We inspect drains and sewers for towns and need a pipe inspection crawler of our own: a wheeled robot on a tether that carries a steerable camera.
Operators lower it through a manhole, drive it from a van and must always get it back.

1. It drives in round pipes from 300 mm bore. In bores of 400 to 500 mm it brings the camera within 10 mm of the pipe's axis.
2. The camera's height is set from the van, takes at most 40 seconds end to end, and holds with the power off.
3. The camera turns endlessly round the pipe's axis, once in 10 seconds or less, and looks at least 90 degrees to either side of straight ahead. The robot brings its own light.
4. It travels at 20 m/min or more, pulls 50 N of tether drag in a wet pipe, and can turn round in a flat chamber.
5. One person carries it: 15 kg at most. It is no longer than 500 mm, without tether plug and tow rope.
6. It is lowered by one point on top, which bears 250 N at any camera height. Jammed, it is hauled back with 1,500 N, shared by two tow points.
7. Use is outdoors and wet: IP68, 5 m of water, grit, sewage and hosing down. The operator must learn of a leak before electronics are lost.
8. It works with our surface unit: 48 V at up to 2.5 A, RS-485 and one balanced video pair, on a tether with a six-pole M-coded M12 plug. Plan for 100 W. The unit's stop button cuts the feed.
9. Our workshop changes wheels and drive motors with hand tools.
10. We need 25 a year. This is a premium tool: reliability comes before price, but we can't fund large outlays before the first delivery.

# The design

**What the pipe fixes**

A round pipe lifts the robot on the outer edges of its tyres. I take bought 6 x 2 pneumatic wheels, 150 mm in diameter, 200 mm apart. Their tread edge lies 121 mm from the middle and 6.5 mm above the lowest tread line. The pipe's axis then lies √(200² − 121²) + 6.5 = 166 mm above that line in a 400 bore, and 225 mm in a 500 bore. To stay on the axis, the camera needs about 60 mm of lift.

In a 300 bore the axis is at 95 mm and the roof at 245 mm. The lowered robot, with its lifting eye, must stay below that.

**Two motors, four driven wheels**

Steered wheels need linkages and more seals, so the robot skids. At 10 kg and a friction of 0.6, turning on a flat floor takes about 0.6 × 98 N × 0.104 m = 6.1 N m, or 7.0 at 11.5 kg, the sum of the pieces. The two sides give 75 N × 0.1 m = 7.5 N m at rated torque.

A motor for each wheel does not fit. From an axle to the back of its motor takes 145 mm, so two in line need 290 mm, and the axles are 208 mm apart. One 36 mm planetary motor a side therefore lies lengthwise and turns the front axle through mitre gears. At 2.8 N m and a mean radius of 12.5 mm, the tooth force is 224 N. With the separating force that pushes the motor's gear sideways with about 230 N, so its hub runs in its own 6804 bearing in the motor plate.

Spur gears of module 1.5 link the axles. Three idlers would need at least 40 teeth each. Such a gear is 63 mm across and would reach 53 mm above the floor, through the belly cover, whose outside is at 54. With 41 teeth they would sit higher, but reach 124 mm and strike the deck, whose underside beside the service socket is at 120. Five idlers of 24 teeth stay inside. If one axle carries the full 5.6 N m peak, the tooth force is 5.6 / 0.015 = 373 N. That presses the flanks of the 8 mm wide gears with about 800 MPa; hardened C45 bears about 1,000.

**A lift that also carries the hoist**

A single parallelogram arm of 144 mm would put 250 N × 0.14 m = 35 N m into its drive when the robot hangs from the platform. A scissor turns the same load into a straight pull on a nut. Its arms are 144 mm between end pivots. A nut travel of 64 mm takes them from 13 to 58 degrees and the platform up by 89 mm.

The lowered position is the worst. The nut force is the load divided by tan 13.25°, or 4.25 times the load:

- Platform and head, estimated at 2.3 kg, need about 100 N. The drive gives at least 243 N.
- A 250 N hoist pulls the screw with 1,060 N.

The arms' crossbar lies 15 mm below the screw, so the hoist also bends the screw with up to 15.9 N m. In the 6.3 mm thread relief of a Tr10 x 3, that alone would give 650 MPa, more than the bar's 600 MPa proof stress. The screw is therefore a Tr12 x 3 of tempered 420 stainless with a brass nut. Its thinnest section is the 8 mm journal, where the moment gives at most 316 MPa and the pull adds 21. An acetal shoe round the nut slides on the deck and takes an estimated third of the moment, which these figures leave out. Thrust bearings on both sides of a web take push and pull.

The thread's lead angle is 5.2 degrees, so it holds by itself above a friction of about 0.09. The 130:1 gearbox adds its own friction, and there is no brake.

The arms are 17 x 2.5 mm in 304. In a hoist the rear end of an arm pulls with 88 N at 70 mm from the centre pivot. That bends the drilled section with about 55 MPa, and the nut's pull adds 21. That pull also bends the arms sideways, as they lie 4.5 mm apart, which isn't worked out yet.

**Side plates that do three jobs**

Each side plate, 2.5 mm stainless, ties deck to belly cover, guides one of the lift's rollers in a slot, and ends in the tow lug. Hauling puts 750 N lengthwise on a lug. Shear behind its 8 mm hole is 750 / (2 × 11 × 2.5) = 14 MPa, and twelve M4 screws take about 62 N each. Separate rails and lugs would add joints to the path that must not fail.

**A head that rolls and tilts**

Roll about the pipe's axis plus tilt brings every joint into view. Endless roll rules out a plain cable, so a twelve-way slip ring sits behind the hollow roll shaft. Both axes use the same 25 mm gear motor and pinion, with 2:1 after the motor:

- Roll gives 0.48 N m at 54 degrees a second. An estimated 1.1 kg head that is 10 mm out of balance needs 0.11 N m, plus seal drag.
- Tilt gives 0.45 N m and works 105 degrees each way. A pin in an arc groove stops it just past 110.

The camera looks through a 20 mm toughened window, beside two 1 W lamps.

**Keeping water out, and knowing when it comes in**

The hull is charged with nitrogen to 0.3 bar, and a sensor on the control board watches the pressure. It reads the temperature too, since 20 degrees of cooling alone take 0.09 bar. A relief valve opens at 0.7 bar. Deck and belly cover close on 2 mm cords in grooves 1.5 mm deep. The six seals on axles, screw and roll shaft have two opposed lips, one for water and one for gas. Flat gaskets close the platform and head. A moisture sensor sits on the platform's board and another in the head, in the cheek that takes the wires. The control board reports all three sensors to the van over RS-485.

**Making 25 a year**

Castings would need patterns and still want every bearing seat machined. Hull, deck, platform and head are therefore milled from 6061, and round pieces are turned. Side plates and arms are laser-cut, and spur gears are hobbed. The hull's gear centres on one side are bored in one set-up, which keeps the train in mesh. Motors, bearings, seals, mitre gears, wheels, camera and converter are bought.

**Wires**

The tether enters a sealed socket in the rear wall. A converter under the hull's tray makes 24 V, and three boards stand on top of the tray. Sheet guards roof the gear trains, so that slack leads stay out of the teeth. An 8 mm conduit takes the head's wires from deck to platform and flexes with the lift. Its gland on the platform sits 17 mm off the middle, 2.4 mm clear of the lift screw; at 15 mm only 0.5 would be left.

**Assembly and service**

Axle cartridges go in from outside. Gears and the motor plate follow from below, then boards, belly cover and the deck with its lift drive. Side plates, scissors, platform and wheels come last.

A wheel comes off by one nut. With wheels and belly cover off, both drive motors drop out on their plate. The boards are harder to reach: the platform swings up, and deck, side plates, lift and head come off as one. I accept that, since motors wear sooner.

**Check against the brief**

1. *Pipes:* met. There are 19 mm over the eye in a 300 bore. The roll axis travels from 160 to 250 mm, against 166 to 225 needed, and the lens sits 3 mm off it.
2. *Height:* 64 mm at 2.1 mm/s takes 30 seconds, met. Holding without power is to be tested with fresh grease; if the lift creeps, it needs a brake.
3. *View:* met, with a turn in 6.7 seconds and 105 degrees of tilt. Brightness is to be tested.
4. *Travel:* 53 rpm gives 25 m/min on the flat and 23 in a pipe, where the tyres run on their tread edges at a radius of 68.5 mm, met. The motors give 2 × 2.8 / 0.075 = 75 N. At 10 kg, 50 N needs a friction of 0.51, so grip on slime is to be tested, as is turning. Slipping would call for ballast, stalling for stronger drives.
5. *Size and mass:* 437 mm with the head's swing, met. The mass allowance is 10 kg and the sum of the pieces about 11.5, both under 15; to be weighed.
6. *Hoist and haul:* to be tested. The screw holds by calculation; arms and lugs aren't shown to. The screw reaches at most 316 + 21 = 337 of its 600 MPa, even without the shoe; a Tr10 x 3 would reach about 470 and rely on it, too little margin for a hanging load. The slanting bridle also pulls each lug inward with 750 × 69 / 114 = 454 N. At 27 mm from the hull's edge that bends the plate with 155 MPa if all its 76 mm share the load, and with more in the middle, against about 210 for 304. This and the arms' sideways bending must be worked out before release, and the plates or arms thickened if they fail. The haul must then be tested through the bridle.
7. *Water:* to be tested. At 5 m the water's 0.5 bar exceeds the charge, so a leak there lets water in and shows as a rise in pressure. Whether the hull's sensor also notices a leak in platform or head is open, so each has a moisture sensor of its own. With one common return, the head uses all of the slip ring's twelve ways: motor 2, encoder 2, home switch 1, video 2, lamps 1, moisture sensor 1, 5 V, 12 V and the return. Whether one sensor notices water in every room of the head is to be tested, above all beside the tilt gears, where air gets only past the motor. So is the level at which both sensors warn, as the air shut in with them may sweat in a cold drain. The lead screw is exposed and wants new grease after each wash. Grit and a hose's jet, which IP68 doesn't cover, need tests of their own. Against sewage the aluminium needs a coating, which isn't in the model yet.
8. *Surface unit:* the interfaces are met, with two of the six pins each for 48 V, RS-485 and video. Uncapped, both drives at their limit would take 2.3 A, or 110 W: inside the feed, but over the 100 W plan. The firmware therefore holds lift and head back meanwhile, and caps the drives so that the whole robot draws at most 100 / 48 = 2.08 A, which costs some speed at full pull. Steady draw is to be tested.
9. *Service:* met for wheels. Drive motors also come out with hand tools, but the hull then needs a new nitrogen charge.
10. *Volume and price:* the processes need no moulds or patterns. Not costed; the outlay before the first delivery must still be worked out.

design.py (build123d, millimetres) builds the pieces and their assembly, and ends with product, the parts list, where each made piece names the folder of its shop programs. Its other words: bodies: what moves as one, the first standing still; joins: how the copies of a body hold; joints: a tree, each at 0 in the pose drawn; loops: pins that close a linkage; couples: gears, screws, belts and cables; rolls: how it runs on the floor; cables: drawn only; order: each copy with the way it comes from, and how far; show: about six seconds of the product at work; along: threaded on before the wire is fixed; yearly: how many are made in a year; spec: the ratings, loads, sizes and flows of such a product; drives: what moves each axis; tools: tool points with their payload. Part 1 of 4:

FILE: design.py
"""Tethered pipe inspection crawler: four driven wheels, a scissor lift, and a camera head that rolls and tilts.

The head looks toward -y, +x is the robot's left, and y = 0 is the middle of the roll box.
"""
from collections import defaultdict
from contextlib import contextmanager
from math import acos, asin, atan2, cos, degrees, hypot, pi, radians, sin, sqrt, tan

from build123d import *


# ---- Standards ----
PITCH = {2: 0.4, 2.5: 0.45, 3: 0.5, 4: 0.7, 5: 0.8, 8: 1.25}  # ISO metric coarse
CLEAR = {2: 2.4, 2.5: 2.9, 3: 3.4, 4: 4.5, 5: 5.3, 8: 8.4}  # ISO 273
CAP_HEAD = {2: (3.8, 1.5), 2.5: (4.5, 2), 3: (5.5, 2.5), 4: (7, 3), 5: (8.5, 4)}  # ISO 4762: head, key
CIRCLIP = {8: (7.6, 0.8, 3.2, 1.5), 10: (9.6, 1, 3.3, 1.8), 12: (11.5, 1, 3.3, 1.8)}  # DIN 471: groove, thickness, lug, back
BEARING = {"6001": (12, 17.1, 28, 8), "6801": (12, 14.9, 21, 5), "6802": (15, 17.9, 24, 5),
           "6800": (10, 12.9, 19, 5), "6804": (20, 23.8, 32, 7), "608": (8, 12.5, 22, 7)}  # bore, inner ring, outside, width
THRUST_BEARING, THRUST_BALL, THRUST_BALLS = (8, 16, 5), 2.5, 9  # F8-16M
KEY_W, KEY_IN_SHAFT, KEY_IN_HUB = 4, 2.5, 1.8  # DIN 6885
GLAND_THREAD, GLAND_FOOT = 16, 20  # M16 x 1.5
LEAD_IN = 0.4
PRESS, BEARING_PRESS, SET_FLAT = 0.04, 0.01, 0.5
PLATE_T = 2.5
MAGNET_SEAT, TILT_MAGNET_SEAT, POTTING = (4.1, 2), (6.1, 6), 0.5  # a magnet in the wet lies so deep under epoxy
DOWEL_D, DOWEL_SEAT, DOWEL_HOLE, DOWEL_DEPTH, DOWEL_SUNK, DOWEL_SLOT, SPRING_PIN_D = 3, 2.98, 3.02, 6, 5.4, 4, 2
SEAL_CONE = 25  # DIN 3760: the slope that leads a lip onto its track
GASKET_T, GASKET_GAP = 0.5, 0.4
CORD, CORD_GROOVE_W, CORD_GROOVE_DEPTH = 2, 2.7, 1.5
RING_CORD, RING_GLAND, RING_ROOM = 1.5, 1.15, 4  # a face seat is so deep, and so much wider than the ring's bore
WIRE_WAY_D, GROMMET_BORE, GROMMET_D, GROMMET_LIP, GROMMET_WALL, GROMMET_SEAT = 8, 5, 12, 1.8, 1.5, 14

# ---- Chassis ----
MID_Y, WHEELBASE, AXLE_Z = 105, 208, 75
HULL_L, HULL_W, HULL_H, HULL_Z = 290, 135, 58, 62
BELLY_T, BELLY_CHAMFER, BELLY_POCKET = 8, 5.5, 5.5
DECK_T, DECK_CHAMFER, DECK_POCKET = 10, 7.5, 6
WALL_X, BELLY_Z, DECK_Z = HULL_W / 2, HULL_Z - BELLY_T, HULL_Z + HULL_H
DECK_TOP = DECK_Z + DECK_T
BAY_L, BAY_W, BAY_R = 267, 115, 9
COVER_POCKET_W, COVER_POCKET_L, DECK_POCKET_END, DECK_NECK_W = 109, 262, 42, 66
DECK_WING_POCKET = (86, 17)  # saves weight opposite gland and socket
HULL_CORD = (120, 273.5, 12)  # width, length, corner
TRAY_W, TRAY_Z, TRAY_T, TRAY_STEP = 68, 97, 5, 2
TRAY_WINDOWS_Y, TRAY_WINDOW = (159, 226), (54, 15)
TRAY_OPENINGS = [(-16, 12, 24), (46, 140, 48)]  # from y, to y, width
COVER_SCREWS = [(35 * (k - 1.5), end * (HULL_L / 2 - 3.5)) for end in (-1, 1) for k in range(4)]
RIM_SCREW_X = HULL_W / 2 - 3
DECK_RIM_SCREWS = [(side * RIM_SCREW_X, y) for side in (1, -1) for y in (-54, 18)]  # squeeze the cord along the sides
BELLY_RIM_SCREWS = [(side * RIM_SCREW_X, y) for side in (1, -1) for y in (-46, 46)]
COVER_SEAT, COVER_SCALLOP = 2.5, 7
SIDE_PITCH = 36.3
DECK_SIDE_SCREWS = [k * SIDE_PITCH for k in range(-3, 4)]
BELLY_SIDE_SCREWS = [-132, -2 * SIDE_PITCH, 0, 2 * SIDE_PITCH, 132]
RAIL_TOP, RAIL_END, RAIL_SLOT, RAIL_SLOT_W = 148, 121, (35, 118.5), 9
LUG_Y, LUG_HOLE_Y, LUG_HOLE, LUG_EDGE = 250, 273, 8, 0.8
LUG_Z = (BELLY_Z + DECK_TOP) / 2
SERVICE_AT, SERVICE_FLANGE, SERVICE_SCREWS, SERVICE_HOLE = (46, 164.5), 25, 18.5, 14
DECK_GLAND_AT, CONDUIT_D = (46, 194), 8
TETHER_AT, VALVE_AT, RELIEF_AT = (0, 80), (-30, 80), (30, 80)  # x, z on the rear wall

# ---- Wheels ----
TYRE_R, TYRE_W, TRACK_X = 75, 47, 100
TREAD_PITCHES, TREAD_DEPTH, TREAD_GROOVE, TREAD_ROW, SIDEWALL_R, SIDEWALL_RIB = 24, 2.5, 2.2, 8.2, 61, (1.6, 0.6)
RIM_R, RIM_W, RIM_WELL_R, RIM_T, RIM_HOLE, RIM_PCD = 42.5, 33, 33.5, 1.2, 36.2, 50
HUB_X, HUB_D, HUB_FLANGE_D, HUB_FLANGE_T, HUB_PILOT = 87, 26, 59, 7, 0.7
DISC_D, DISC_T = 36, 2
DISC_X = TRACK_X - RIM_T + HUB_PILOT
REAR_VALVE_ANGLE = 202

# ---- Wheel drive, all ----
AXLE_D, AXLE_TRACK_D, AXLE_CONE_D, AXLE_NUT_X, AXLE_END_X = 12, 17, 14.9, 99, 108.5
CARRIER_D, CARRIER_END_X, CARRIER_PCD, CARRIER_ANGLES = 42, 86, 36, (-20, 90, 200)
INNER_BEARING_X, OUTER_BEARING_X, AXLE_SEAL_X, AXLE_SEAL = 58.5, 70, 78.7, (AXLE_TRACK_D, 30, 7)
AXLE_TRACK_X = OUTER_BEARING_X + BEARING["6001"][3]
CARRIER_X = INNER_BEARING_X + BEARING["6801"][3]
MODULE, AXLE_TEETH, IDLER_TEETH, IDLERS, BACKLASH = 1.5, 20, 24, 5, 0.1
GEAR_X, GEAR_W, GEAR_HUB_L, GEAR_HUB_D = 46, 8, 2, 20
IDLER_STEP = MODULE * IDLER_TEETH
IDLER_YS = [IDLER_STEP * (k - (IDLERS - 1) / 2) for k in range(IDLERS)]  # from the hull's middle
IDLER_Z = AXLE_Z + sqrt((MODULE * (AXLE_TEETH + IDLER_TEETH) / 2) ** 2 - (WHEELBASE / 2 - IDLER_YS[-1]) ** 2)
IDLER_SHOULDER_D, IDLER_PIN_D, IDLER_PIN_HEAD, IDLER_PIN_X = 19.5, 10, (16, 2), 43.8
MOTOR_X, MITRE_BACK, MITRE_FRONT, MITRE_FACE, MITRE_HUB_D = 20, 26, 10.8, 7, 24
FRONT_AXLE_X, REAR_AXLE_X = MOTOR_X + MITRE_FRONT - 2.6, GEAR_X - 2.6
HUB_KEY, FRONT_KEY, REAR_KEY = (93, 10), (45, 20), (51.5, 8)  # middle, length
MITRE_SEAT, MITRE_SHOULDER_D, MITRE_RELIEF = 18, 23, 28
MOTOR_PLATE_W, MOTOR_PLATE_T, MOTOR_PLATE_DROP, MOTOR_PLATE_R, MOTOR_PLATE_WEB = 85, 16.5, 18, 16, 4.5
MOTOR_PLATE_CORNER, MOTOR_PLATE_NOTCH, BEARING_KEEPER_X = 18, (15, 5, 3.5), 39  # the notch's width, depth and corner
MOTOR_PLATE_SCREWS = [(0, 4.5), (0, 12.5)]  # x, and aft of its front face
MOTOR_PLATE_Y = MID_Y - WHEELBASE / 2 + MITRE_SEAT
DRIVE_SHAFT_D, DRIVE_FLAT = 8, 3
DRIVE_D, DRIVE_GEARBOX, DRIVE_CAN, DRIVE_ENCODER, DRIVE_BOSS, DRIVE_PCD = 36, 39.5, 57, 14, 22, 28
SMALL_D, SMALL_BOSS, SMALL_SCREWS, SMALL_SHAFT, SMALL_SHAFT_D, SMALL_FLAT = 25, 7, 17, 11.5, 4, 1.5
SMALL_PILOT, DRIVE_PILOT = SMALL_BOSS + 0.1, DRIVE_BOSS + 0.1
LIFT_MOTOR, HEAD_MOTOR = (23, 31), (23, 18)  # lengths of gearbox and can

# ---- Lift ----
PIVOT_Y, LOW_PIVOT_Z, TOP_PIVOT_Z = -30, 139, 172
ARM_L, ARM_W, PIVOT_D, INNER_ARM_X, OUTER_ARM_X = 144, 17, 7, 55, 59.5
ARM_ANGLE = degrees(asin((TOP_PIVOT_Z - LOW_PIVOT_Z) / ARM_L))
SLIDER_Y = PIVOT_Y + ARM_L * cos(radians(ARM_ANGLE))
NUT_TRAVEL, END_PLAY = 64, 0.2
SPACER_D, THRUST_D, SLEEVE_COLLAR, LONG_SPACER, THRUST_T = 15, 13, 5.3, 9.8, 1.8
SLEEVE_BORE, SHORT_SLEEVE, LONG_SLEEVE, SLEEVE_SOCKET = 5.1, 8.2, 17.2, 4
CENTRE_PIN_HEAD, CENTRE_PIN_X, CENTRE_SEAT_X, JOURNAL_D = (10, 2), INNER_ARM_X - 2.4, OUTER_ARM_X - 1, PIVOT_D - 0.05
CROSSBAR_D, CROSSBAR_L, CROSSBAR_THREAD = 10, 2 * (INNER_ARM_X - END_PLAY), 8
SCREW_Z, SCREW_D, SCREW_LEAD, SCREW_ROOT = 154, 12, 3, 8.5  # Tr12 x 3, ISO 2904
SCREW_TIP_Y, SCREW_RELIEF_Y, SCREW_COLLAR_Y, SCREW_END_Y = 39, 124.5, 129.5, 163.5
NUT_W, NUT_L, NUT_Z, NUT_TOP, NUT_MAGNET_Y = 24, 20, 131, 163.5, 6.5
SHOE_W, SHOE_L, SHOE_H, SHOE_BEVEL, SHOE_RELIEF, SHOE_Z = 38, 56, 17, 12, 5.5, DECK_TOP + 0.1
# Each limit switch sees 13 mT at the end of the travel and trips 3.5 to 5 before it; the encoder counts out the rest
LIMIT_YS, LIMIT_SEAT = {"lift down": SLIDER_Y + NUT_MAGNET_Y, "lift up": SLIDER_Y + NUT_MAGNET_Y - NUT_TRAVEL}, (13, 5.2, 0.8)
NUT_CORE, NUT_MAJOR, NUT_THREAD_L, FLANK_PLAY = 9.3, 12.5, 12, 0.08
NUT_PHASE = (SCREW_TIP_Y + SCREW_LEAD / 2 - SLIDER_Y + NUT_L / 2) % SCREW_LEAD
HOUSING_W, HOUSING_Y, HOUSING_L, HOUSING_TOP, HOUSING_EDGE, HOUSING_TAIL = 46, 151, 88, 176.5, 5, 11
RECESS_DEPTH, RECESS_MARGIN = 1, 3.4
HOUSING_Z = DECK_TOP - RECESS_DEPTH
HOUSING_BORE, HOUSING_DEPTH, HOUSING_WIRE_Y, HOUSING_WIRE_D = 29, 82, 76, 11
HOUSING_SCREWS, HOUSING_DOWELS = [(x, y) for x in (-14, 14) for y in (14, 68)], [(-14, 41), (14, 41)]
HOUSING_CORD, ENCODER_ROOM = (40, 82, 7), (16, 85.5)
HOUSING_POCKET, HOUSING_POCKET_Y, HOUSING_POCKET_DEPTH = (18, 60, 5.5), 37, 8.5
NOSE_Y, NOSE_D, NOSE_FLANGE_Y, NOSE_FLANGE_D, NOSE_CHAMFER, NOSE_PCD, NOSE_SEAT = 133, 24, 144, 42, 3.5, 36, 3
NOSE_PILOT_D, NOSE_RING_Y, NOSE_END_Y, NOSE_SPIGOT_D, LIFT_SEAL = 30, 152.8, 159.5, 21, (10, 20, 7)
LIFT_BEARING_Y, THRUST_BEARINGS_Y, THRUST_ROOM_D, NOSE_WEB_D = 140.5, (146, 153), 17, 9.5
SCREW_TRACK_Y, COUPLING_Y = NOSE_Y - 0.5, THRUST_BEARINGS_Y[1] + THRUST_BEARING[2]
CUP_D, CUP_Y, CUP_END_Y, CUP_FLOOR, CUP_SCREW_Y = 28, 154.8, 175.5, 3, 157.5
COUPLING_D, COUPLING_L, COUPLING_SEAT, COUPLING_PIN, COUPLING_SCREW = 16, 13, 5.8, 2.8, 9.5

# ---- Platform ----
BOX_W, BOX_L, BOX_Z, BOX_H, LID_T, LID_CHAMFER = 94, 74, 141, 39, 9.6, 7
ROLL_Z = BOX_Z + BOX_H / 2
PLATFORM_Z, PLATFORM_TOP = BOX_Z - GASKET_GAP - LID_T, BOX_Z + BOX_H + GASKET_GAP + LID_T
TOP_END_Y, SIDE_END_Y, SIDE_TAIL_Z, TOP_SLOT, TOP_SLOT_W = 127, 131, 164, (40, 124), 7.3
WINDOW_X, WINDOW_END_Y, WINDOW_R = 21, 97, 6
LID_SCREWS = [(x, y) for y in (-33.5, 33.5) for x in (0, -36.5, 36.5)]  # the first is short, as it stands over the roll bearing
LID_SCALLOP, LID_POCKET = 6.5, 6
FLOOR_POCKET = (69, 56)
TAIL_POCKET = (68, 22)
LID_SIDE_SCREWS, TAIL_SIDE_SCREWS, BOX_SIDE_SCREWS, SIDE_SCREW_EDGE = (-26.7, 0, 26.7), (102.5, 122), (-30, 30), 5.5
EYE_Y, STUD_Y, WING_ANGLE, BOX_GLAND_X = 69, -3.5, 40, 17  # the gland clears the lift screw

BOX_ROOMS, BOX_ROOM_R, WEB_T, WEB_Y, GEAR_SLOT_L = ((69, 61), (87, 51)), 5.5, 6, 21, 29
NECK_Y, NECK_COLLAR_D, NECK_CHAMFER, NECK_PCD, NECK_SEAT, ROLL_SEAL = -44, 38, 2, 32.5, 3, (17, 25, 6)
ROLL_BEARING_Y, ROLL_WALL_Y, ROLL_WALL_W, ROLL_SHOULDER_D, ROLL_CONE_D = -34, -27.5, 29, 21, 16
PEDESTAL_W, PEDESTAL_L, PEDESTAL_SCREW_Y, ROLL_BUSH = 22, 24, 6, (14, 16, 10)
ROLL_FLANGE_D, ROLL_FLANGE_T, ROLL_PCD, ROLL_ANGLES, ROLL_PILOT, ROLL_BORE = 32, 3, 25, (30, 150, 210, 330), (12, 2.2), 8
ROLL_SHAFT_END_Y, ROLL_GEAR_Y, ROLL_HUB_D, ROLL_HUB_L, ROLL_SEAT_D, ROLL_MAGNET_R = -2.5, -26, 19, 6, ROLL_BUSH[0], 12.2
ROLL_SPACER_Y, ROLL_JOURNAL_D, ROLL_BUSH_SEAT = ROLL_BEARING_Y + BEARING["6802"][3], ROLL_SEAT_D - 0.03, ROLL_BUSH[1] - BEARING_PRESS
CRESCENT_RING, HOME_SEAT = (12.6, 16.5, 1), (10.2, 1.7)
HEAD_MODULE, HEAD_TEETH, PINION_TEETH, TILT_IDLER_TEETH, HEAD_GEAR_W, HEAD_BACKLASH = 0.8, 40, 20, 28, 4, 0.08
PINION_HUB_D, PINION_HUB_L = 10, 4
ROLL_MOTOR_X = -HEAD_MODULE * (HEAD_TEETH + PINION_TEETH) / 2
BRACKET_Y, BRACKET_T, BRACKET_H, BRACKET_FOOT = -21.5, 3, 25, (6, 31)
BRACKET_SCREWS, BRACKET_DOWELS = [(-16, 9), (-16, 22)], [(-16, 3), (-16, 28)]
BRACKET_DOWEL_HOLES = (DOWEL_HOLE, 3.1)  # in the web; the second only clocks the bracket
SLIP_RING_D, SLIP_RING_SEAT, SLIP_RING_L, SLIP_RING_Y, SLIP_ROTOR_D, SLIP_ROTOR_Y, SLIP_ROTOR_L = 12.5, 12.6, 22, -1.5, 7, -8.5, 16.9
ROTOR_SLEEVE, ROTOR_SLEEVE_SEAT = (6.4, 9.6, 6), 9.4

# ---- Head ----
ROLL_POSE, TILT_POSE = 3, 77
TILT_RANGE, TILT_STOP = 105, 110  # each way from straight ahead
TILT_Y, FORK_R, FORK_BACK, FORK_CORNER = -113.5, 27, 65.5, 5.5
FORK_GAP, CHEEK_T, CHEEK_COVER_T, CHEEK_COVER_CHAMFER, HEAD_SCALLOP = 62, 10, 5, 2.5, 5.4
BASE_FRONT, BASE_BEVEL = 30.5, (10, 8)
BASE_H = FORK_GAP - 2 * GASKET_GAP
CHEEK_SCREW_R = FORK_R - 3
CHEEK_SCREWS = [(CHEEK_SCREW_R * cos(radians(a)), CHEEK_SCREW_R * sin(radians(a)), a) for a in (200, 270, 340)] + [
    (side * CHEEK_SCREW_R, y, 90 - 90 * side) for side in (1, -1) for y in (21.5, 51.5)] + [(0, FORK_BACK - 3, 90)]  # x, y, way out
TILT_IDLER_Y = HEAD_MODULE * (HEAD_TEETH + TILT_IDLER_TEETH) / 2
TILT_MOTOR_Y = TILT_IDLER_Y + HEAD_MODULE * (TILT_IDLER_TEETH + PINION_TEETH) / 2
BASE_BORE, WIRE_WAY_Y, CHEEK_WIRE_Y = 26, 59, TILT_MOTOR_Y + 4
BASE_SCREWS, BASE_DOWELS = [(x, y) for x in (-17.3, 17.3) for y in (40, 55)], [(-18, 47.5), (18, 47.5)]
CHEEK_RIM, CHEEK_FLOOR, CHEEK_SHELF, CHEEK_WELL_Y, CHEEK_COVER_POCKET = 6, 3, 8, 33.5, 2.5
TRUNNION_FLANGE, TRUNNION_SUNK, TRUNNION_TRACK_D, TRUNNION_D, TRUNNION_BORE = (28, 3), 2.5, 12, 10, 6
CHEEK_RELIEF, TRUNNION_WAY, TRUNNION_GLAND = 16, TRUNNION_TRACK_D + 0.3, TRUNNION_TRACK_D + 2.4
TRUNNION_PCD, TRUNNION_ANGLES, TRUNNION_FLAT, TILT_GEAR_WEB = 20.6, (90, 210, 330), 4, 2.5
TRUNNION_RING_SEAT, PILOT_RING_SEAT = 11.5, 16
STOP_R, STOP_GROOVE, TILT_MAGNET_ANGLE = 19, (4, 2.5), 30
DRUM_R, DRUM_L, DRUM_CHAMFER, DRUM_FLAT = 29, 60, 4, 17
DRUM_ROOM, DRUM_ROOM_DEPTH, LAMP_ROOM_TOP, LAMP_ROOM_DEPTH = (31, 39), 38, 24.5, 8
FACE_W, FACE_T, FACE_CHAMFER = 47, 8, 2.5
FACE_SCREWS = [(side * x, y, 90 - side * a) for side in (1, -1) for x, y, a in ((18.5, 24.3, 45), (20.3, 0, 90), (18.5, -24.3, 135))]
LAMPS, LAMP_D, LAMP_THREAD = [(-9.6, 19), (9.6, 19)], 16, 10  # M10 x 1
LAMP_H, LAMP_FOOT, LAMP_RIM_D, LAMP_LENS_D = 6.5, 1.5, 11.5, 8.8
LENS_Y, BEZEL_D, BEZEL_OPENING, BEZEL_T, BEZEL_SEAT, BEZEL_PCD = -3, 31.5, 17.5, 4, 1.5, 25
BEZEL_LIP, BEZEL_DISH_D, BEZEL_CHAMFER = 1, 25.5, 2
GLASS_D, GLASS_T, LENS_HOLE = 20, 2, 15
CAMERA_BOARD, CAMERA_HOLES, CAMERA_POST = 28, 22, 10

# ---- Boards, all: width, length, middle, screws ----
BOARD_T, BOARD_POST, BOARD_CORNER = 1.6, 5, 3
BOARD_Z = TRAY_Z + TRAY_T + BOARD_POST
BOARDS = {
    "Control board": (68, 58, (0, 5, BOARD_Z), [(x, y) for x in (-30, 30) for y in (-25, 20)]),
    "Motor board": (68, 112, (0, 95, BOARD_Z), [(x, y) for x in (-30, 30) for y in (-50, 52)]),
    "Power board": (68, 48, (0, 194, BOARD_Z), [(x, y) for x in (-30, 30) for y in (-20, 18)]),
    "Head board": (28, 44, (28.5, 0, BOX_Z + WEB_T + BOARD_POST), [(-9.5, -17.5), (9.5, 16.5)]),
}
GUARD_X, GUARD_W, GUARD_L, GUARD_T, GUARD_EAR, GUARD_CORNER = 34.5, 22.5, 242, 0.6, 6, 2
GUARD_Z = BOARD_Z + BOARD_T
SOCKETS = {  # board, x, y
    "tether": ("Power board", 0, 18), "converter": ("Power board", 27, 0), "bus out": ("Power board", -28, 6),
    "video in": ("Power board", -28, -7), "service": ("Power board", 14, -19),
    "supply": ("Motor board", 0, 40), "left motor": ("Motor board", 16.5, 50), "right motor": ("Motor board", -16.5, 50),
    "lift motor": ("Motor board", -29, 8), "head": ("Motor board", 28, -12), "video out": ("Motor board", -29, -8),
    "motor ribbon": ("Motor board", 0, -49), "control ribbon": ("Control board", 0, 22),
    "bus in": ("Control board", -29, -11), "lift up": ("Control board", 29, 8), "lift down": ("Control board", -29, 8),
    "conduit": ("Head board", -6, 9), "slip ring": ("Head board", 8, -10), "roll motor": ("Head board", 3, 8),
    "roll home": ("Head board", -6, -8), "pressure": ("Control board", 0, -5), "moisture": ("Head board", 4, -18.5),
}
SOLDERED = {  # piece, and its place among the sockets
    "Motor board": ("Supply plug", "supply"), "Control board": ("Pressure sensor", "pressure"), "Head board": ("Moisture sensor", "moisture"),
}
CONVERTER, CONVERTER_Y, CONVERTER_SCREWS = (57.9, 36.8, 12.7), 193, (47.2, 26.2)  # quarter brick
HALL_SWITCH = (8, 5, 3)  # a moisture sensor is as big
PRESSURE_SENSOR = (6.4, 6.2, 3)
SUPPLY_PLUG, SUPPLY_PLUG_Y, SUPPLY_PITCH, SUPPLY_PIN_Z = (7.9, 16.5, 10.5), 4, 3.96, 4.2  # JST VH, side entry, mated

# ---- Bridle ----
ROPE_D, BRIDLE_APEX, THIMBLE_R, THIMBLE_L, THIMBLE_DROOP, THIMBLE_ROLL = 3, (0, 388, 43), 11, 34, 40, 25
ROPE_CLIPS, ROPE_SLEEVE, ROPE_TAIL = (46, 72), 102, 112  # along a leg, from the lug


# ---- Features that many pieces share ----
UP = (Align.CENTER, Align.CENTER, Align.MIN)
DOWN = (Align.CENTER, Align.CENTER, Align.MAX)
FOUR = range(45, 360, 90)
X, Y, Z = Vector(1, 0, 0), Vector(0, 1, 0), Vector(0, 0, 1)


def facing(origin, z_dir, x_dir=None):
    """A place whose z points along z_dir."""
    return Plane(origin, x_dir or (Y * z_dir.X if abs(z_dir.X) == 1 else X), z_dir).location


def polar(radius, angle):
    return radius * cos(radians(angle)), radius * sin(radians(angle))


def on_circle(diameter, angles):
    return [polar(diameter / 2, a) for a in angles]


def at_height(points, z, way=Z):
    return [facing((p[0], p[1], z), way) for p in points]


def on_both_sides(width, ys, z):
    return [facing((side * width / 2, y, z), X * side) for side in (1, -1) for y in ys]


def half_section(*points):
    """Half of a round piece's section, from (radius, z) corners."""
    with BuildSketch(Plane.XZ) as section:
        with BuildLine():
            Polyline(*points, close=True)
        make_face()
    return section.sketch


def stepped(outside, inside=(), start=0, edge=LEAD_IN):
    """Half section of a turned piece from steps of (diameter, where it ends); start comes to lie on z = 0.

    Ends and shoulders have a lead-in; a step marked "groove" keeps its edges square.
    """
    def skin(steps, out):
        corners, z = [], 0
        for k, (d, end, *_) in enumerate(steps):
            r, end = d / 2, end - start
            for at, way, other in ((z, 1, k - 1), (end, -1, k + 1)):
                beside = steps[other] if 0 <= other < len(steps) else None
                rise = 3 * edge if beside is None else 0 if "groove" in beside else out * (d - beside[0]) / 2
                c = min(edge, rise / 3, (end - z) / 3)
                corners += [(r - out * c, at), (r, at + way * c)][::way] if c > 0.15 else [(r, at)]
            z = end
        return corners
    bore = skin(inside, -1) if inside else [(0, 0), (0, outside[-1][1] - start)]
    return half_section(*skin(outside, 1), *bore[::-1])


def cut_round(places, *profile):
    """Takes a round hollow, given as (radius, z) from its mouth down, out of the piece at each place."""
    tool = Solid.revolve(half_section((0, 0), *profile).face(), 360, Axis.Z)
    with Locations(*places):
        add(tool, mode=Mode.SUBTRACT)


def drilled(places, d, depth, point=False):
    cut_round(places, (d / 2, 0), (d / 2, -depth), (0, -depth - 0.3 * d * point))


def bored(places, d, depth):
    """A seat with a lead-in and a flat shoulder."""
    cut_round(places, (d / 2 + LEAD_IN, 0), (d / 2, -LEAD_IN), (d / 2, -depth), (0, -depth))


def bearing_seat(size):
    """Diameter and depth."""
    return BEARING[size][2] - BEARING_PRESS, BEARING[size][3]


def tapped(places, d, depth):
    """A blind thread; its core hole runs two pitches deeper."""
    core, end = (d - PITCH[d]) / 2, depth + 2 * PITCH[d]
    cut_round(places, (d / 2, 0), (d / 2, -depth), (core, -depth), (core, -end), (0, -end - 0.6 * core))


def countersunk(places, d, depth):
    """For ISO 10642."""
    head, hole = 1.14 * d, CLEAR[d] / 2
    cut_round(places, (head, 0), (hole, hole - head), (hole, -depth), (0, -depth))


def scallops(screws, width, z):
    """Screw seats that run out through the edge, from (x, y, way out)."""
    with BuildSketch(Plane.XY.offset(z)) as seats:
        with Locations(*[Location((x, y), a) * Pos(width, 0) for x, y, a in screws]):
            SlotCenterToCenter(2 * width, width)
    return seats.sketch


def flank(module, teeth, backlash):
    """Points of an involute tooth's flank from root to tip, as (radius, degrees from the tooth's middle)."""
    pitch, pressure = module * teeth / 2, radians(20)
    base, root, tip = pitch * cos(pressure), pitch - 1.25 * module, pitch + module
    half = (pi * module / 2 - backlash) / (2 * pitch) + tan(pressure) - pressure
    low = max(base, root + 0.1 * module)
    rolls = [(r, acos(min(base / r, 1))) for r in (root, low, (low + pitch) / 2, pitch, (pitch + tip) / 2, tip)]
    return [(r, degrees(half - tan(a) + a)) for r, a in rolls]


def gear_outline(module, teeth, backlash, z=0):
    """A spur gear with a tooth on +x."""
    side, step = flank(module, teeth, backlash), 360 / teeth
    rise, fall = [polar(r, -a) for r, a in side], [polar(r, a) for r, a in side]
    with BuildLine() as tooth:
        for points in (rise, fall):
            Line(*points[:2])
            ThreePointArc(*points[1:4])
            ThreePointArc(*points[3:])
        ThreePointArc(rise[-1], (side[-1][0], 0), fall[-1])
        ThreePointArc(fall[0], polar(side[0][0], step / 2), polar(side[0][0], step - side[0][1]))
    return Pos(0, 0, z) * Face(Wire([edge.rotate(Axis.Z, k * step) for k in range(teeth) for edge in tooth.edges()]))


def hub_keyway(length):
    Box(AXLE_D / 2 + KEY_IN_HUB, KEY_W, 2 * length, align=(Align.MIN, Align.CENTER, Align.CENTER), mode=Mode.SUBTRACT)


def flat(distance, z_from, z_to):
    """A flat on a shaft's +x side."""
    with Locations((distance, 0, z_from)):
        Box(10, 20, z_to - z_from, align=(Align.MIN, Align.CENTER, Align.MIN), mode=Mode.SUBTRACT)


def seal_cone(track, small, z):
    """Leads a seal's lips onto their track, which ends at z."""
    rim = track / 2 + 0.5
    revolve(half_section((small / 2, z), (rim, z), (rim, z - (rim - small / 2) / tan(radians(SEAL_CONE)))), Axis.Z, mode=Mode.SUBTRACT)


def cord_groove(loop, *planes):
    width, length, corner = loop
    with BuildSketch(*planes) as groove:
        RectangleRounded(width + CORD_GROOVE_W, length + CORD_GROOVE_W, corner + CORD_GROOVE_W / 2)
        RectangleRounded(width - CORD_GROOVE_W, length - CORD_GROOVE_W, corner - CORD_GROOVE_W / 2, mode=Mode.SUBTRACT)
    extrude(groove.sketch, amount=CORD_GROOVE_DEPTH, mode=Mode.SUBTRACT)


def small_motor_screws():
    return [(side * SMALL_SCREWS / 2, 0) for side in (1, -1)]


def converter_screws():
    return [(i * CONVERTER_SCREWS[0] / 2, k * CONVERTER_SCREWS[1] / 2) for i in (1, -1) for k in (1, -1)]


def small_motor_holes(place, wall):
    """Pilot and two countersunk screws of a 25 mm gear motor, from the side away from it."""
    drilled([place], SMALL_PILOT, wall)
    countersunk([place * Pos(p) for p in small_motor_screws()], 3, wall)


def make_ring(bore, outside, length, edge=0.3):
    """Sleeves, spacers, washers and bushes."""
    with BuildPart() as ring:
        revolve(stepped([(outside, length)], [(bore, length)], edge=edge), Axis.Z)
    return ring.part


# ---- Chassis ----
def make_hull():
    """One-piece frame: drives below the tray, boards above it, a gear train along each wall."""
    tray, axle = TRAY_Z - HULL_Z, AXLE_Z - HULL_Z
    alley = (BAY_W - TRAY_W) / 2
    wall, end_wall = (HULL_W - BAY_W) / 2, (HULL_L - BAY_L) / 2
    with BuildPart() as hull:
        Box(HULL_W, HULL_L, HULL_H, align=UP)
        for z, depth in ((0, tray - TRAY_STEP), (tray + TRAY_T, HULL_H)):
            with BuildSketch(Plane.XY.offset(z)):
                RectangleRounded(BAY_W, BAY_L, BAY_R)
            extrude(amount=depth, mode=Mode.SUBTRACT)
        with BuildSketch():
            with GridLocations(TRAY_W + alley, 0, 2, 1):
                RectangleRounded(alley, BAY_L, BAY_R)
            with Locations(*[(0, y - MID_Y) for y in TRAY_WINDOWS_Y]):
                SlotOverall(*TRAY_WINDOW)
            for front, rear, width in TRAY_OPENINGS:
                with Locations((0, (front + rear) / 2 - MID_Y)):
                    RectangleRounded(width, rear - front, BAY_R)
        extrude(amount=HULL_H, mode=Mode.SUBTRACT)
        with BuildSketch():  # leaves the shoulder that sets the mitre gears' mesh
            with Locations((0, MOTOR_PLATE_Y - MID_Y)):
                RectangleRounded(BAY_W, MID_Y + BAY_L / 2 - MOTOR_PLATE_Y, BAY_R, align=(Align.CENTER, Align.MIN))
        extrude(amount=tray, mode=Mode.SUBTRACT)
        cord_groove(HULL_CORD, Plane.XY, Plane.XY.offset(HULL_H - CORD_GROOVE_DEPTH))
        tapped(at_height(COVER_SCREWS + DECK_RIM_SCREWS, HULL_H) + at_height(COVER_SCREWS + BELLY_RIM_SCREWS, 0, -Z), 3, 8.5)
        axles = on_both_sides(HULL_W, (-WHEELBASE / 2, WHEELBASE / 2), axle)
        bored(axles, bearing_seat("6801")[0], WALL_X - INNER_BEARING_X)
        drilled(axles, BEARING["6801"][2] - 3, wall)
        tapped([a * Pos(p) for a in axles for p in on_circle(CARRIER_PCD, CARRIER_ANGLES)], 3, 7.3)
        pins = on_both_sides(HULL_W, IDLER_YS, IDLER_Z - HULL_Z)
        drilled(pins, IDLER_PIN_D, wall)
        drilled(pins, IDLER_PIN_HEAD[0] + 0.5, IDLER_PIN_HEAD[1])
        drilled(pins, IDLER_PIN_D + RING_ROOM, IDLER_PIN_HEAD[1] + RING_GLAND)
        for (x, z), thread in ((TETHER_AT, GLAND_THREAD), (VALVE_AT, 8), (RELIEF_AT, 8)):
            drilled([facing((x, HULL_L / 2, z - HULL_Z), Y)], thread, end_wall)
        posts = [(x, y + at[1] - MID_Y) for _, _, at, screws in BOARDS.values() if at[2] == BOARD_Z for x, y in screws]
        plate = [(x, y + MOTOR_PLATE_Y - MID_Y) for x, y in MOTOR_PLATE_SCREWS]
        converter = [(x, y + CONVERTER_Y - MID_Y) for x, y in converter_screws()]
        for points, d in ((posts, 3), (plate, 4), (converter, CLEAR[3])):
            drilled(at_height(points, tray + TRAY_T), d, TRAY_T + TRAY_STEP)
    return hull.part


def hull_cover(thickness, edge, rim_screws, side_screws):
    """What deck and belly cover have in common; the sealing face lies on z = 0."""
    with BuildPart() as cover:
        Box(HULL_W, HULL_L, thickness, align=UP)
        chamfer(cover.edges().filter_by(Axis.X).group_by(Axis.Z)[-1], edge)
        seats = [(x, y, 90 if y > 0 else 270) for x, y in COVER_SCREWS] + [(x, y, 0 if x > 0 else 180) for x, y in rim_screws]
        extrude(scallops(seats, COVER_SCALLOP, COVER_SEAT), amount=thickness, mode=Mode.SUBTRACT)
        drilled(at_height(COVER_SCREWS + rim_screws, COVER_SEAT), CLEAR[3], COVER_SEAT)
        tapped(on_both_sides(HULL_W, side_screws, thickness / 2), 4, 8.6)
    return cover.part


def service_screws():
    return [(SERVICE_AT[0] + x, SERVICE_AT[1] + y) for x, y in on_circle(SERVICE_SCREWS * sqrt(2), FOUR)]


def make_deck():
    with BuildPart() as deck:
        add(hull_cover(DECK_T, DECK_CHAMFER, DECK_RIM_SCREWS, DECK_SIDE_SCREWS))
        with BuildSketch() as room:  # head room for the boards
            with Locations((0, -COVER_POCKET_L / 2)):
                Rectangle(COVER_POCKET_W, COVER_POCKET_L / 2 + DECK_POCKET_END, align=(Align.CENTER, Align.MIN))
            Rectangle(DECK_NECK_W, COVER_POCKET_L)
            fillet(room.vertices(), BAY_R)
            with Locations(((DECK_WING_POCKET[1] - COVER_POCKET_W) / 2, (COVER_POCKET_L - DECK_WING_POCKET[0]) / 2)):
                SlotOverall(*DECK_WING_POCKET, rotation=90)
        extrude(amount=DECK_POCKET, mode=Mode.SUBTRACT)
        with BuildSketch(Plane.XY.offset(DECK_T)):
            with Locations((0, HOUSING_Y + HOUSING_L / 2 - MID_Y)):
                RectangleRounded(HOUSING_W + 2 * RECESS_MARGIN, HOUSING_L + 2 * RECESS_MARGIN, RECESS_MARGIN)
        extrude(amount=-RECESS_DEPTH, mode=Mode.SUBTRACT)
        on_deck = lambda points, y0=0: at_height([(x, y + y0 - MID_Y) for x, y in points], DECK_T)
        drilled(on_deck(HOUSING_SCREWS, HOUSING_Y), CLEAR[4], DECK_T)
        drilled(on_deck(HOUSING_DOWELS[:1], HOUSING_Y), DOWEL_HOLE, DECK_T)
        with BuildSketch():  # a slot across, so that both dowels take the thrust
            with Locations(Pos(0, HOUSING_Y - MID_Y) * Pos(HOUSING_DOWELS[1])):
                SlotOverall(DOWEL_SLOT, DOWEL_HOLE)
        extrude(amount=DECK_T, mode=Mode.SUBTRACT)
        with BuildSketch(Plane.XY.offset(DECK_POCKET)):
            with Locations(*[(0, y - MID_Y) for y in LIMIT_YS.values()]):
                SlotOverall(*LIMIT_SEAT[:2])
        extrude(amount=LIMIT_SEAT[2], mode=Mode.SUBTRACT)
        drilled(on_deck([(0, HOUSING_WIRE_Y)], HOUSING_Y), WIRE_WAY_D, DECK_T)
        drilled(on_deck([(0, HOUSING_WIRE_Y)], HOUSING_Y), GROMMET_SEAT, DECK_T - DECK_POCKET - GROMMET_WALL)
        drilled(on_deck([DECK_GLAND_AT]), GLAND_THREAD, DECK_T)
        drilled(on_deck([SERVICE_AT]), SERVICE_HOLE, DECK_T)
        tapped(on_deck(service_screws()), 3, 6)
    return deck.part


def make_belly_cover():
    with BuildPart() as belly:
        add(hull_cover(BELLY_T, BELLY_CHAMFER, BELLY_RIM_SCREWS, BELLY_SIDE_SCREWS))
        with BuildSketch():  # clears gears and motors
            RectangleRounded(COVER_POCKET_W, COVER_POCKET_L, BAY_R)
        extrude(amount=BELLY_POCKET, mode=Mode.SUBTRACT)
    return belly.part


def make_side_plate():
    """Ties deck to belly cover; its top is the lift's rail and its tail the tow lug. x runs aft, y up."""
    front, lug_r, rail_r = MID_Y - HULL_L / 2, DECK_TOP - LUG_Z, RAIL_TOP - LOW_PIVOT_Z
    with BuildPart() as plate:
        with BuildSketch() as outline:
            with BuildLine():
                Polyline((LUG_Y, BELLY_Z), (front + BELLY_CHAMFER, BELLY_Z), (front, BELLY_Z + BELLY_CHAMFER), (front, RAIL_TOP),
                         (RAIL_END, RAIL_TOP), (RAIL_END + RAIL_TOP - DECK_TOP, DECK_TOP), (LUG_Y, DECK_TOP))
                ThreePointArc((LUG_Y, DECK_TOP), (LUG_Y + lug_r, LUG_Z), (LUG_Y, BELLY_Z))
            make_face()
            fillet([v for v in outline.vertices() if v.Y >= DECK_TOP and v.X < LUG_Y - 1], rail_r - 1)
            with Locations(*[(MID_Y + end * WHEELBASE / 2, AXLE_Z - CARRIER_D / 2) for end in (1, -1)]):
                SlotCenterToCenter(CARRIER_D, CARRIER_D + 1, rotation=90, mode=Mode.SUBTRACT)
            with Locations((sum(RAIL_SLOT) / 2, LOW_PIVOT_Z)):
                SlotOverall(RAIL_SLOT[1] - RAIL_SLOT[0], RAIL_SLOT_W, mode=Mode.SUBTRACT)
            for points, d in ((side_plate_screws(), CLEAR[4]), ([(PIVOT_Y, LOW_PIVOT_Z)], CLEAR[5]), ([(LUG_HOLE_Y, LUG_Z)], LUG_HOLE)):
                with Locations(*points):
                    Circle(d / 2, mode=Mode.SUBTRACT)
        extrude(amount=PLATE_T, dir=Z)
        chamfer([e for e in plate.edges().filter_by(GeomType.CIRCLE) if e.arc_center.X > LUG_Y + 1], LUG_EDGE)  # spares the rope
    return plate.part


def side_plate_screws():
    return [(MID_Y + y, DECK_Z + DECK_T / 2) for y in DECK_SIDE_SCREWS] + [(MID_Y + y, HULL_Z - BELLY_T / 2) for y in BELLY_SIDE_SCREWS]


# ---- Wheel drive; z runs outward along the axle ----
def make_axle_carrier():
    pilot = bearing_seat("6801")[0] - 0.03
    groove = (BEARING["6801"][2] - 2 * RING_GLAND, CARRIER_X + 3.2, "groove")
    with BuildPart() as carrier:
        revolve(stepped([(pilot, CARRIER_X + 1.2), groove, (pilot, WALL_X), (CARRIER_D, CARRIER_END_X)],
                        [(16, OUTER_BEARING_X - 0.5), (23, OUTER_BEARING_X), (bearing_seat("6001")[0], AXLE_SEAL_X), (AXLE_SEAL[1], CARRIER_END_X)],
                        CARRIER_X), Axis.Z)
        drilled(at_height(on_circle(CARRIER_PCD, CARRIER_ANGLES), CARRIER_END_X - CARRIER_X), CLEAR[3], CARRIER_END_X - WALL_X)
    return carrier.part


def axle(start, gear_key, to_grind):
    """Of quenched and tempered bar, QT800, since the wheel nut pulls on the thread's relief."""
    with BuildPart() as shaft:
        revolve(stepped([(AXLE_D, start + 1.4), (CIRCLIP[AXLE_D][0], start + 2.5, "groove"), (AXLE_D, AXLE_TRACK_X), (AXLE_TRACK_D + to_grind, HUB_X),
                         (AXLE_D, AXLE_NUT_X), (6.2, AXLE_NUT_X + 2, "groove"), (8, AXLE_END_X)], start=start), Axis.Z)
        seal_cone(AXLE_TRACK_D, AXLE_CONE_D, HUB_X - start)
        for middle, length in (gear_key, HUB_KEY):
            with BuildSketch(Plane.YZ.offset(AXLE_D / 2 - KEY_IN_SHAFT)):
                with Locations((0, middle - start)):
                    SlotOverall(length, KEY_W, rotation=90)
            extrude(amount=KEY_W, mode=Mode.SUBTRACT)
    return shaft.part


def make_front_axle(to_grind=0):
    return axle(FRONT_AXLE_X, FRONT_KEY, to_grind)


def make_rear_axle(to_grind=0):
    return axle(REAR_AXLE_X, REAR_KEY, to_grind)


def make_axle_spacer():
    return make_ring(AXLE_D + 0.1, 14.8, INNER_BEARING_X - GEAR_X - GEAR_W - GEAR_HUB_L, 0.2)


def make_axle_gear(bore=AXLE_D):
    with BuildPart() as gear:
        extrude(gear_outline(MODULE, AXLE_TEETH, BACKLASH), amount=GEAR_W, dir=Z)
        Cylinder(GEAR_HUB_D / 2, GEAR_W + GEAR_HUB_L, align=UP)
        bored([Pos(0, 0, GEAR_W + GEAR_HUB_L)], bore, GEAR_W + GEAR_HUB_L)
        hub_keyway(GEAR_W + GEAR_HUB_L)
    return gear.part


def make_idler_gear(to_grind=0):
    seat, width = bearing_seat("608")
    with BuildPart() as gear:
        extrude(gear_outline(MODULE, IDLER_TEETH, BACKLASH), amount=GEAR_W, dir=Z)
        bored([facing((0, 0, 0), -Z)], seat - to_grind, width)
        drilled([Pos(0, 0, GEAR_W)], IDLER_SHOULDER_D, GEAR_W)
    return gear.part


def make_idler_pin():
    """Pressed through the wall onto an O-ring; the side plate keeps it from backing out."""
    journal, (head, sunk) = BEARING["608"][0] - 0.01, IDLER_PIN_HEAD
    with BuildPart() as pin:
        revolve(stepped([(journal, GEAR_X - 0.95), (CIRCLIP[8][0], GEAR_X - 0.05, "groove"), (journal, GEAR_X + BEARING["608"][3]),
                         (IDLER_PIN_D + PRESS, WALL_X - sunk), (head, WALL_X - END_PLAY)], start=IDLER_PIN_X), Axis.Z)
    return pin.part


def make_motor_plate():
    """Screwed to the tray from below; the motors seat on z = 0, y is up from their axes."""
    top, (seat, width), (notch_w, notch_h, notch_r) = TRAY_Z - AXLE_Z, BEARING["6804"][2:], MOTOR_PLATE_NOTCH
    with BuildPart() as plate:
        with BuildSketch() as outline:
            with Locations((0, top)):
                Rectangle(MOTOR_PLATE_W, top + MOTOR_PLATE_DROP, align=(Align.CENTER, Align.MAX))
            fillet(outline.vertices().group_by(Axis.Y)[0], MOTOR_PLATE_R)
            chamfer(outline.vertices().group_by(Axis.Y)[-1], MOTOR_PLATE_CORNER)  # clears the studs of the board's posts
            with Locations((0, -MOTOR_PLATE_DROP)):
                RectangleRounded(notch_w, 2 * notch_h, notch_r, mode=Mode.SUBTRACT)
        extrude(amount=MOTOR_PLATE_T)
        axes = at_height([(MOTOR_X, 0), (-MOTOR_X, 0)], MOTOR_PLATE_T)
        bored(axes, seat, width)
        drilled(axes, MITRE_RELIEF, MOTOR_PLATE_T - MOTOR_PLATE_WEB)
        drilled(axes, DRIVE_PILOT, MOTOR_PLATE_T)
        screws = [axis * Pos(p) for axis in axes for p in on_circle(DRIVE_PCD, FOUR)]
        drilled(screws, CLEAR[3], MOTOR_PLATE_T)
        drilled(screws, CAP_HEAD[3][0] + 0.5, MOTOR_PLATE_T - MOTOR_PLATE_WEB)
        drilled(at_height(bearing_keepers(), MOTOR_PLATE_T), 4, MOTOR_PLATE_T)
        drilled([facing((x, top, MOTOR_PLATE_T - y), Y) for x, y in MOTOR_PLATE_SCREWS], CLEAR[4], top + MOTOR_PLATE_DROP)
    return plate.part


def bearing_keepers():
    """A screw's head keeps each bearing in the motor plate."""
    return [(side * BEARING_KEEPER_X, 0) for side in (1, -1)]


def guard_screws(side=1):
    """The rear screw of each board in the hull."""
    return [(x, y + at[1]) for _, _, at, screws in BOARDS.values() if at[2] == BOARD_Z for x, y in screws if side * x > 0 and y > 0]


def make_gear_guard():
    """Roofs a gear train from the boards to the wall, so that slack leads stay out of its teeth"""
    with BuildPart() as guard:
        with BuildSketch():
            with Locations((GUARD_X + GUARD_W / 2, MID_Y)):
                RectangleRounded(GUARD_W, GUARD_L, GUARD_CORNER)
            with Locations(*guard_screws()):
                with Locations((GUARD_EAR / 2, 0)):
                    SlotCenterToCenter(GUARD_EAR, GUARD_EAR)
                Circle(CLEAR[3] / 2, mode=Mode.SUBTRACT)
        extrude(amount=GUARD_T)
    return guard.part


def make_wheel_hub():
    seat = TRACK_X - RIM_T
    with BuildPart() as hub:
        revolve(stepped([(HUB_D, seat - HUB_FLANGE_T), (HUB_FLANGE_D, seat), (DISC_D, DISC_X)], [(AXLE_D, DISC_X)], HUB_X), Axis.Z)
        hub_keyway(DISC_X - HUB_X)
        drilled(at_height(on_circle(RIM_PCD, FOUR), seat - HUB_X), 4, HUB_FLANGE_T)
    return hub.part


def make_retaining_disc():
    return make_ring(CLEAR[8], DISC_D, DISC_T)


# ---- Lift ----
def nose_screws():
    return on_circle(NOSE_PCD, FOUR)


def make_lift_housing():
    """Stands metal to metal on the deck, on two dowels and round a cord seal. The origin is the middle of its lower front edge."""
    with BuildPart() as housing:
        Box(HOUSING_W, HOUSING_L, HOUSING_TOP - HOUSING_Z, align=(Align.CENTER, Align.MIN, Align.MIN))
        chamfer(housing.edges().filter_by(Axis.Y).group_by(Axis.Z)[-1], HOUSING_EDGE)
        with BuildSketch(Plane.YZ):
            with Locations((HOUSING_L, HOUSING_TOP - HOUSING_Z)):
                RegularPolygon(HOUSING_TAIL, 4)
        extrude(amount=HOUSING_W, both=True, mode=Mode.SUBTRACT)
        mouth = facing((0, 0, SCREW_Z - HOUSING_Z), -Y)
        bored([mouth], NOSE_PILOT_D, CUP_Y - HOUSING_Y + 0.5)
        drilled([mouth], HOUSING_BORE, HOUSING_DEPTH)
        drilled([mouth], *ENCODER_ROOM)
        tapped([mouth * Pos(p) for p in nose_screws()], 3, 8)
        tapped(at_height(HOUSING_SCREWS, 0, -Z), 4, 8.2)
        drilled(at_height(HOUSING_DOWELS, 0, -Z), DOWEL_SEAT, DOWEL_DEPTH, point=True)
        cord_groove(HOUSING_CORD, Plane((0, HOUSING_L / 2, 0)))
        with BuildSketch():
            with Locations((0, HOUSING_POCKET_Y)):
                RectangleRounded(*HOUSING_POCKET)
        extrude(amount=HOUSING_POCKET_DEPTH, mode=Mode.SUBTRACT)
        drilled(at_height([(0, HOUSING_WIRE_Y)], 0, -Z), HOUSING_WIRE_D, SCREW_Z - HOUSING_Z)
    return housing.part


def make_lift_nose():
    """Carries the screw's seal and radial bearing, and a thrust bearing on each side of its web; z runs aft."""
    (seat, width), pilot = bearing_seat("6800"), NOSE_PILOT_D - 0.04
    flange, rim = NOSE_FLANGE_Y - NOSE_Y, NOSE_FLANGE_D / 2
    screw_seat = HOUSING_Y - NOSE_SEAT - NOSE_Y
    with BuildPart() as nose:
        revolve(stepped([(NOSE_D, NOSE_FLANGE_Y), (NOSE_FLANGE_D, HOUSING_Y), (pilot, NOSE_RING_Y - 1),
                         (NOSE_PILOT_D - 2 * RING_GLAND, NOSE_RING_Y + 1, "groove"), (pilot, CUP_Y), (NOSE_SPIGOT_D - 0.03, NOSE_END_Y)],
                        [(LIFT_SEAL[1], NOSE_Y + LIFT_SEAL[2] + 0.2), (seat, LIFT_BEARING_Y + width),
                         (THRUST_ROOM_D, THRUST_BEARINGS_Y[0] + THRUST_BEARING[2]), (NOSE_WEB_D, THRUST_BEARINGS_Y[1]),
                         (THRUST_ROOM_D, NOSE_END_Y)], NOSE_Y), Axis.Z)
        revolve(half_section((rim - NOSE_CHAMFER, flange), (rim + 1, flange), (rim + 1, flange + NOSE_CHAMFER + 1)), Axis.Z, mode=Mode.SUBTRACT)
        seats = [(x, y, degrees(atan2(y, x))) for x, y in nose_screws()]
        extrude(scallops(seats, LID_SCALLOP, screw_seat), amount=flange - screw_seat, mode=Mode.SUBTRACT)
        drilled(at_height(nose_screws(), screw_seat, -Z), CLEAR[3], NOSE_SEAT)
    return nose.part

def make_motor_cup():
    """Holds the lift motor on the nose's spigot; a hole reaches the coupling's set screw."""
    length = CUP_END_Y - CUP_Y
    with BuildPart() as cup:
        revolve(stepped([(CUP_D, length)], [(NOSE_SPIGOT_D, length - CUP_FLOOR), (SMALL_PILOT, length, "groove")], edge=0), Axis.Z)
        bored([facing((0, 0, 0), -Z)], NOSE_SPIGOT_D, 1)
        countersunk(at_height([(0, SMALL_SCREWS / 2), (0, -SMALL_SCREWS / 2)], length - CUP_FLOOR, -Z), 3, CUP_FLOOR)
        drilled(at_height([(0, SMALL_SCREWS / 2), (0, -SMALL_SCREWS / 2)], 0, -Z), 8.5, length - CUP_FLOOR)
        drilled(on_both_sides(CUP_D, [0], CUP_SCREW_Y - CUP_Y), 3, CUP_D / 2)
        drilled([facing((CUP_D / 2, 0, COUPLING_Y - CUP_Y + COUPLING_SCREW), X)], 4, CUP_D / 2)
    return cup.part


def make_coupling():
    """Pinned to the screw, it bears on the rear thrust bearing: 250 N on the eye pull the screw with 1060 N."""
    with BuildPart() as coupling:
        revolve(stepped([(COUPLING_D, COUPLING_L)], [(THRUST_BEARING[0], COUPLING_SEAT), (SMALL_SHAFT_D, COUPLING_L)], edge=0.3), Axis.Z)
        drilled([facing((COUPLING_D / 2, 0, COUPLING_SCREW), X)], 3, COUPLING_D / 2)
        drilled([facing((0, COUPLING_D / 2, COUPLING_PIN), Y)], SPRING_PIN_D, COUPLING_D)
    return coupling.part


def lead_screw_blank(to_grind=0):
    """Of quenched and tempered bar, QT800, since the nut bends it in a hoist; z runs aft from its tip."""
    journal = THRUST_BEARING[0]
    with BuildPart() as blank:
        revolve(stepped([(SCREW_D, SCREW_RELIEF_Y), (SCREW_ROOT - 0.2, SCREW_COLLAR_Y, "groove"), (12, SCREW_TRACK_Y),
                         (LIFT_SEAL[0] + to_grind, THRUST_BEARINGS_Y[0]), (journal, COUPLING_Y), (journal - 0.04, SCREW_END_Y)],
                        start=SCREW_TIP_Y), Axis.Z)
        drilled([facing((0, journal / 2, COUPLING_Y + COUPLING_PIN - SCREW_TIP_Y), Y)], SPRING_PIN_D, journal)
    return blank.part


def thread_groove(inner, outer, half_width):
    """One right-handed turn, whose section lies about z = 0 on +x."""
    with BuildPart() as one_turn:
        with BuildLine() as path:
            Helix(SCREW_LEAD, SCREW_LEAD, SCREW_D / 2)
        sweep(half_section(*[(r, side * half_width(r)) for r, side in ((inner, -1), (outer, -1), (outer, 1), (inner, 1))]), path.line, is_frenet=True)
    return one_turn.part


def screw_gap(r):
    """Half the width of the screw's groove."""
    return SCREW_LEAD / 4 + (r - SCREW_D / 2 + SCREW_LEAD / 4) * tan(radians(15))


def nut_gap(r):
    return SCREW_LEAD / 2 - screw_gap(r) + FLANK_PLAY


def make_lead_screw():
    groove = thread_groove(SCREW_ROOT / 2, SCREW_D / 2 + 0.3, screw_gap)
    with BuildPart() as screw:
        add(lead_screw_blank())
        for turn in range(-1, round((SCREW_RELIEF_Y - SCREW_TIP_Y) / SCREW_LEAD + 0.5)):
            with Locations((0, 0, turn * SCREW_LEAD)):
                add(groove, mode=Mode.SUBTRACT, clean=False)
    return screw.part


def nut_blank():
    """z runs aft along the screw, y down."""
    with BuildPart() as blank:
        with Locations((0, SCREW_Z - NUT_TOP)):
            Box(NUT_W, NUT_TOP - NUT_Z, NUT_L, align=(Align.CENTER, Align.MIN, Align.MIN))
        bored([facing((NUT_W / 2, SCREW_Z - LOW_PIVOT_Z, NUT_L / 2), X)], CROSSBAR_D, NUT_W)
        drilled([Pos(0, 0, NUT_L)], NUT_CORE, NUT_L)
        drilled([Pos(0, 0, NUT_L)], NUT_MAJOR + 0.5, NUT_L - NUT_THREAD_L)
        drilled([facing((0, SCREW_Z - NUT_Z, NUT_L / 2), Y)], 3, LOW_PIVOT_Z - NUT_Z)
        drilled([facing((0, SCREW_Z - NUT_Z, NUT_L / 2 + NUT_MAGNET_Y), Y)], MAGNET_SEAT[0], MAGNET_SEAT[1] + POTTING)
    return blank.part


def make_lift_nut():
    groove = thread_groove(NUT_CORE / 2 - 0.3, NUT_MAJOR / 2, nut_gap)
    with BuildPart() as nut:
        add(nut_blank())
        for turn in range(-2, round(NUT_THREAD_L / SCREW_LEAD) + 1):
            with Locations((0, 0, NUT_PHASE + turn * SCREW_LEAD)):
                add(groove, mode=Mode.SUBTRACT, clean=False)
    return nut.part


def make_nut_shoe():
    """The screw pulls 15 above the crossbar; this slides on the deck and shares that moment with the screw."""
    with BuildPart() as shoe:
        Box(SHOE_W, SHOE_L, SHOE_H, align=UP)
        chamfer(shoe.edges().filter_by(Axis.X).group_by(Axis.Z)[-1], SHOE_BEVEL)
        with BuildSketch():
            Rectangle(NUT_W + END_PLAY, NUT_L + 0.04)
            with GridLocations(NUT_W - 3, NUT_L - 3, 2, 2):
                Circle(SHOE_RELIEF / 2)
        extrude(amount=SHOE_H, mode=Mode.SUBTRACT)
        bored([facing((SHOE_W / 2, 0, LOW_PIVOT_Z - SHOE_Z), X)], CROSSBAR_D + 0.1, SHOE_W)
    return shoe.part


def make_crossbar():
    """A socket in each end takes the slider's sleeve, so that its screw bears no shear."""
    with BuildPart() as bar:
        revolve(stepped([(CROSSBAR_D - 0.04, CROSSBAR_L)]), Axis.Z)
        ends = [Pos(0, 0, CROSSBAR_L), facing((0, 0, 0), -Z)]
        drilled(ends, PIVOT_D, SLEEVE_SOCKET)
        tapped(ends, 5, SLEEVE_SOCKET + CROSSBAR_THREAD)
        flat(CROSSBAR_D / 2 - SET_FLAT, CROSSBAR_L / 2 - 3.5, CROSSBAR_L / 2 + 3.5)
    return bar.part


def make_scissor_arm():
    with BuildPart() as arm:
        with BuildSketch():
            SlotCenterToCenter(ARM_L, ARM_W)
            with GridLocations(ARM_L / 2, 0, 3, 1):
                Circle(PIVOT_D / 2, mode=Mode.SUBTRACT)
        extrude(amount=PLATE_T)
    return arm.part


def make_centre_pin(to_grind=0):
    """Pressed into the outer arm; an E-clip, DIN 6799, keeps the inner one."""
    head, height = CENTRE_PIN_HEAD
    face, journal = OUTER_ARM_X + PLATE_T, JOURNAL_D + to_grind
    with BuildPart() as pin:
        revolve(stepped([(journal, INNER_ARM_X - 0.9), (5, INNER_ARM_X - 0.15, "groove"), (journal, CENTRE_SEAT_X),
                         (PIVOT_D + PRESS + to_grind, face), (head, face + height)], start=CENTRE_PIN_X, edge=0.3), Axis.Z)
    return pin.part


def pivot_sleeve(*steps):
    """Its bore has square ends, which leaves the screw the widest face to clamp."""
    with BuildPart() as sleeve:
        revolve(stepped(steps, edge=0.2), Axis.Z)
        Hole(SLEEVE_BORE / 2)
    return sleeve.part


def make_short_sleeve(to_grind=0):
    """For the front pivots. Its collar stands on the plate and takes the 3.3 N m of a hoist."""
    return pivot_sleeve((JOURNAL_D + to_grind, SHORT_SLEEVE - SLEEVE_COLLAR), (SPACER_D, SHORT_SLEEVE))


def make_long_sleeve():
    return pivot_sleeve((JOURNAL_D, LONG_SLEEVE))


def make_slider_sleeve():
    return pivot_sleeve((JOURNAL_D, SLEEVE_SOCKET + LONG_SLEEVE))


def make_long_spacer():
    return make_ring(PIVOT_D + 0.1, SPACER_D, LONG_SPACER)


def make_thrust_washer():
    return make_ring(PIVOT_D + 0.1, THRUST_D, THRUST_T)


def make_slot_roller():
    length = PLATE_T + THRUST_T
    with BuildPart() as roller:
        revolve(stepped([(RAIL_SLOT_W - 0.2, PLATE_T), (THRUST_D, length)], [(PIVOT_D + 0.1, length)], edge=0.2), Axis.Z)
    return roller.part
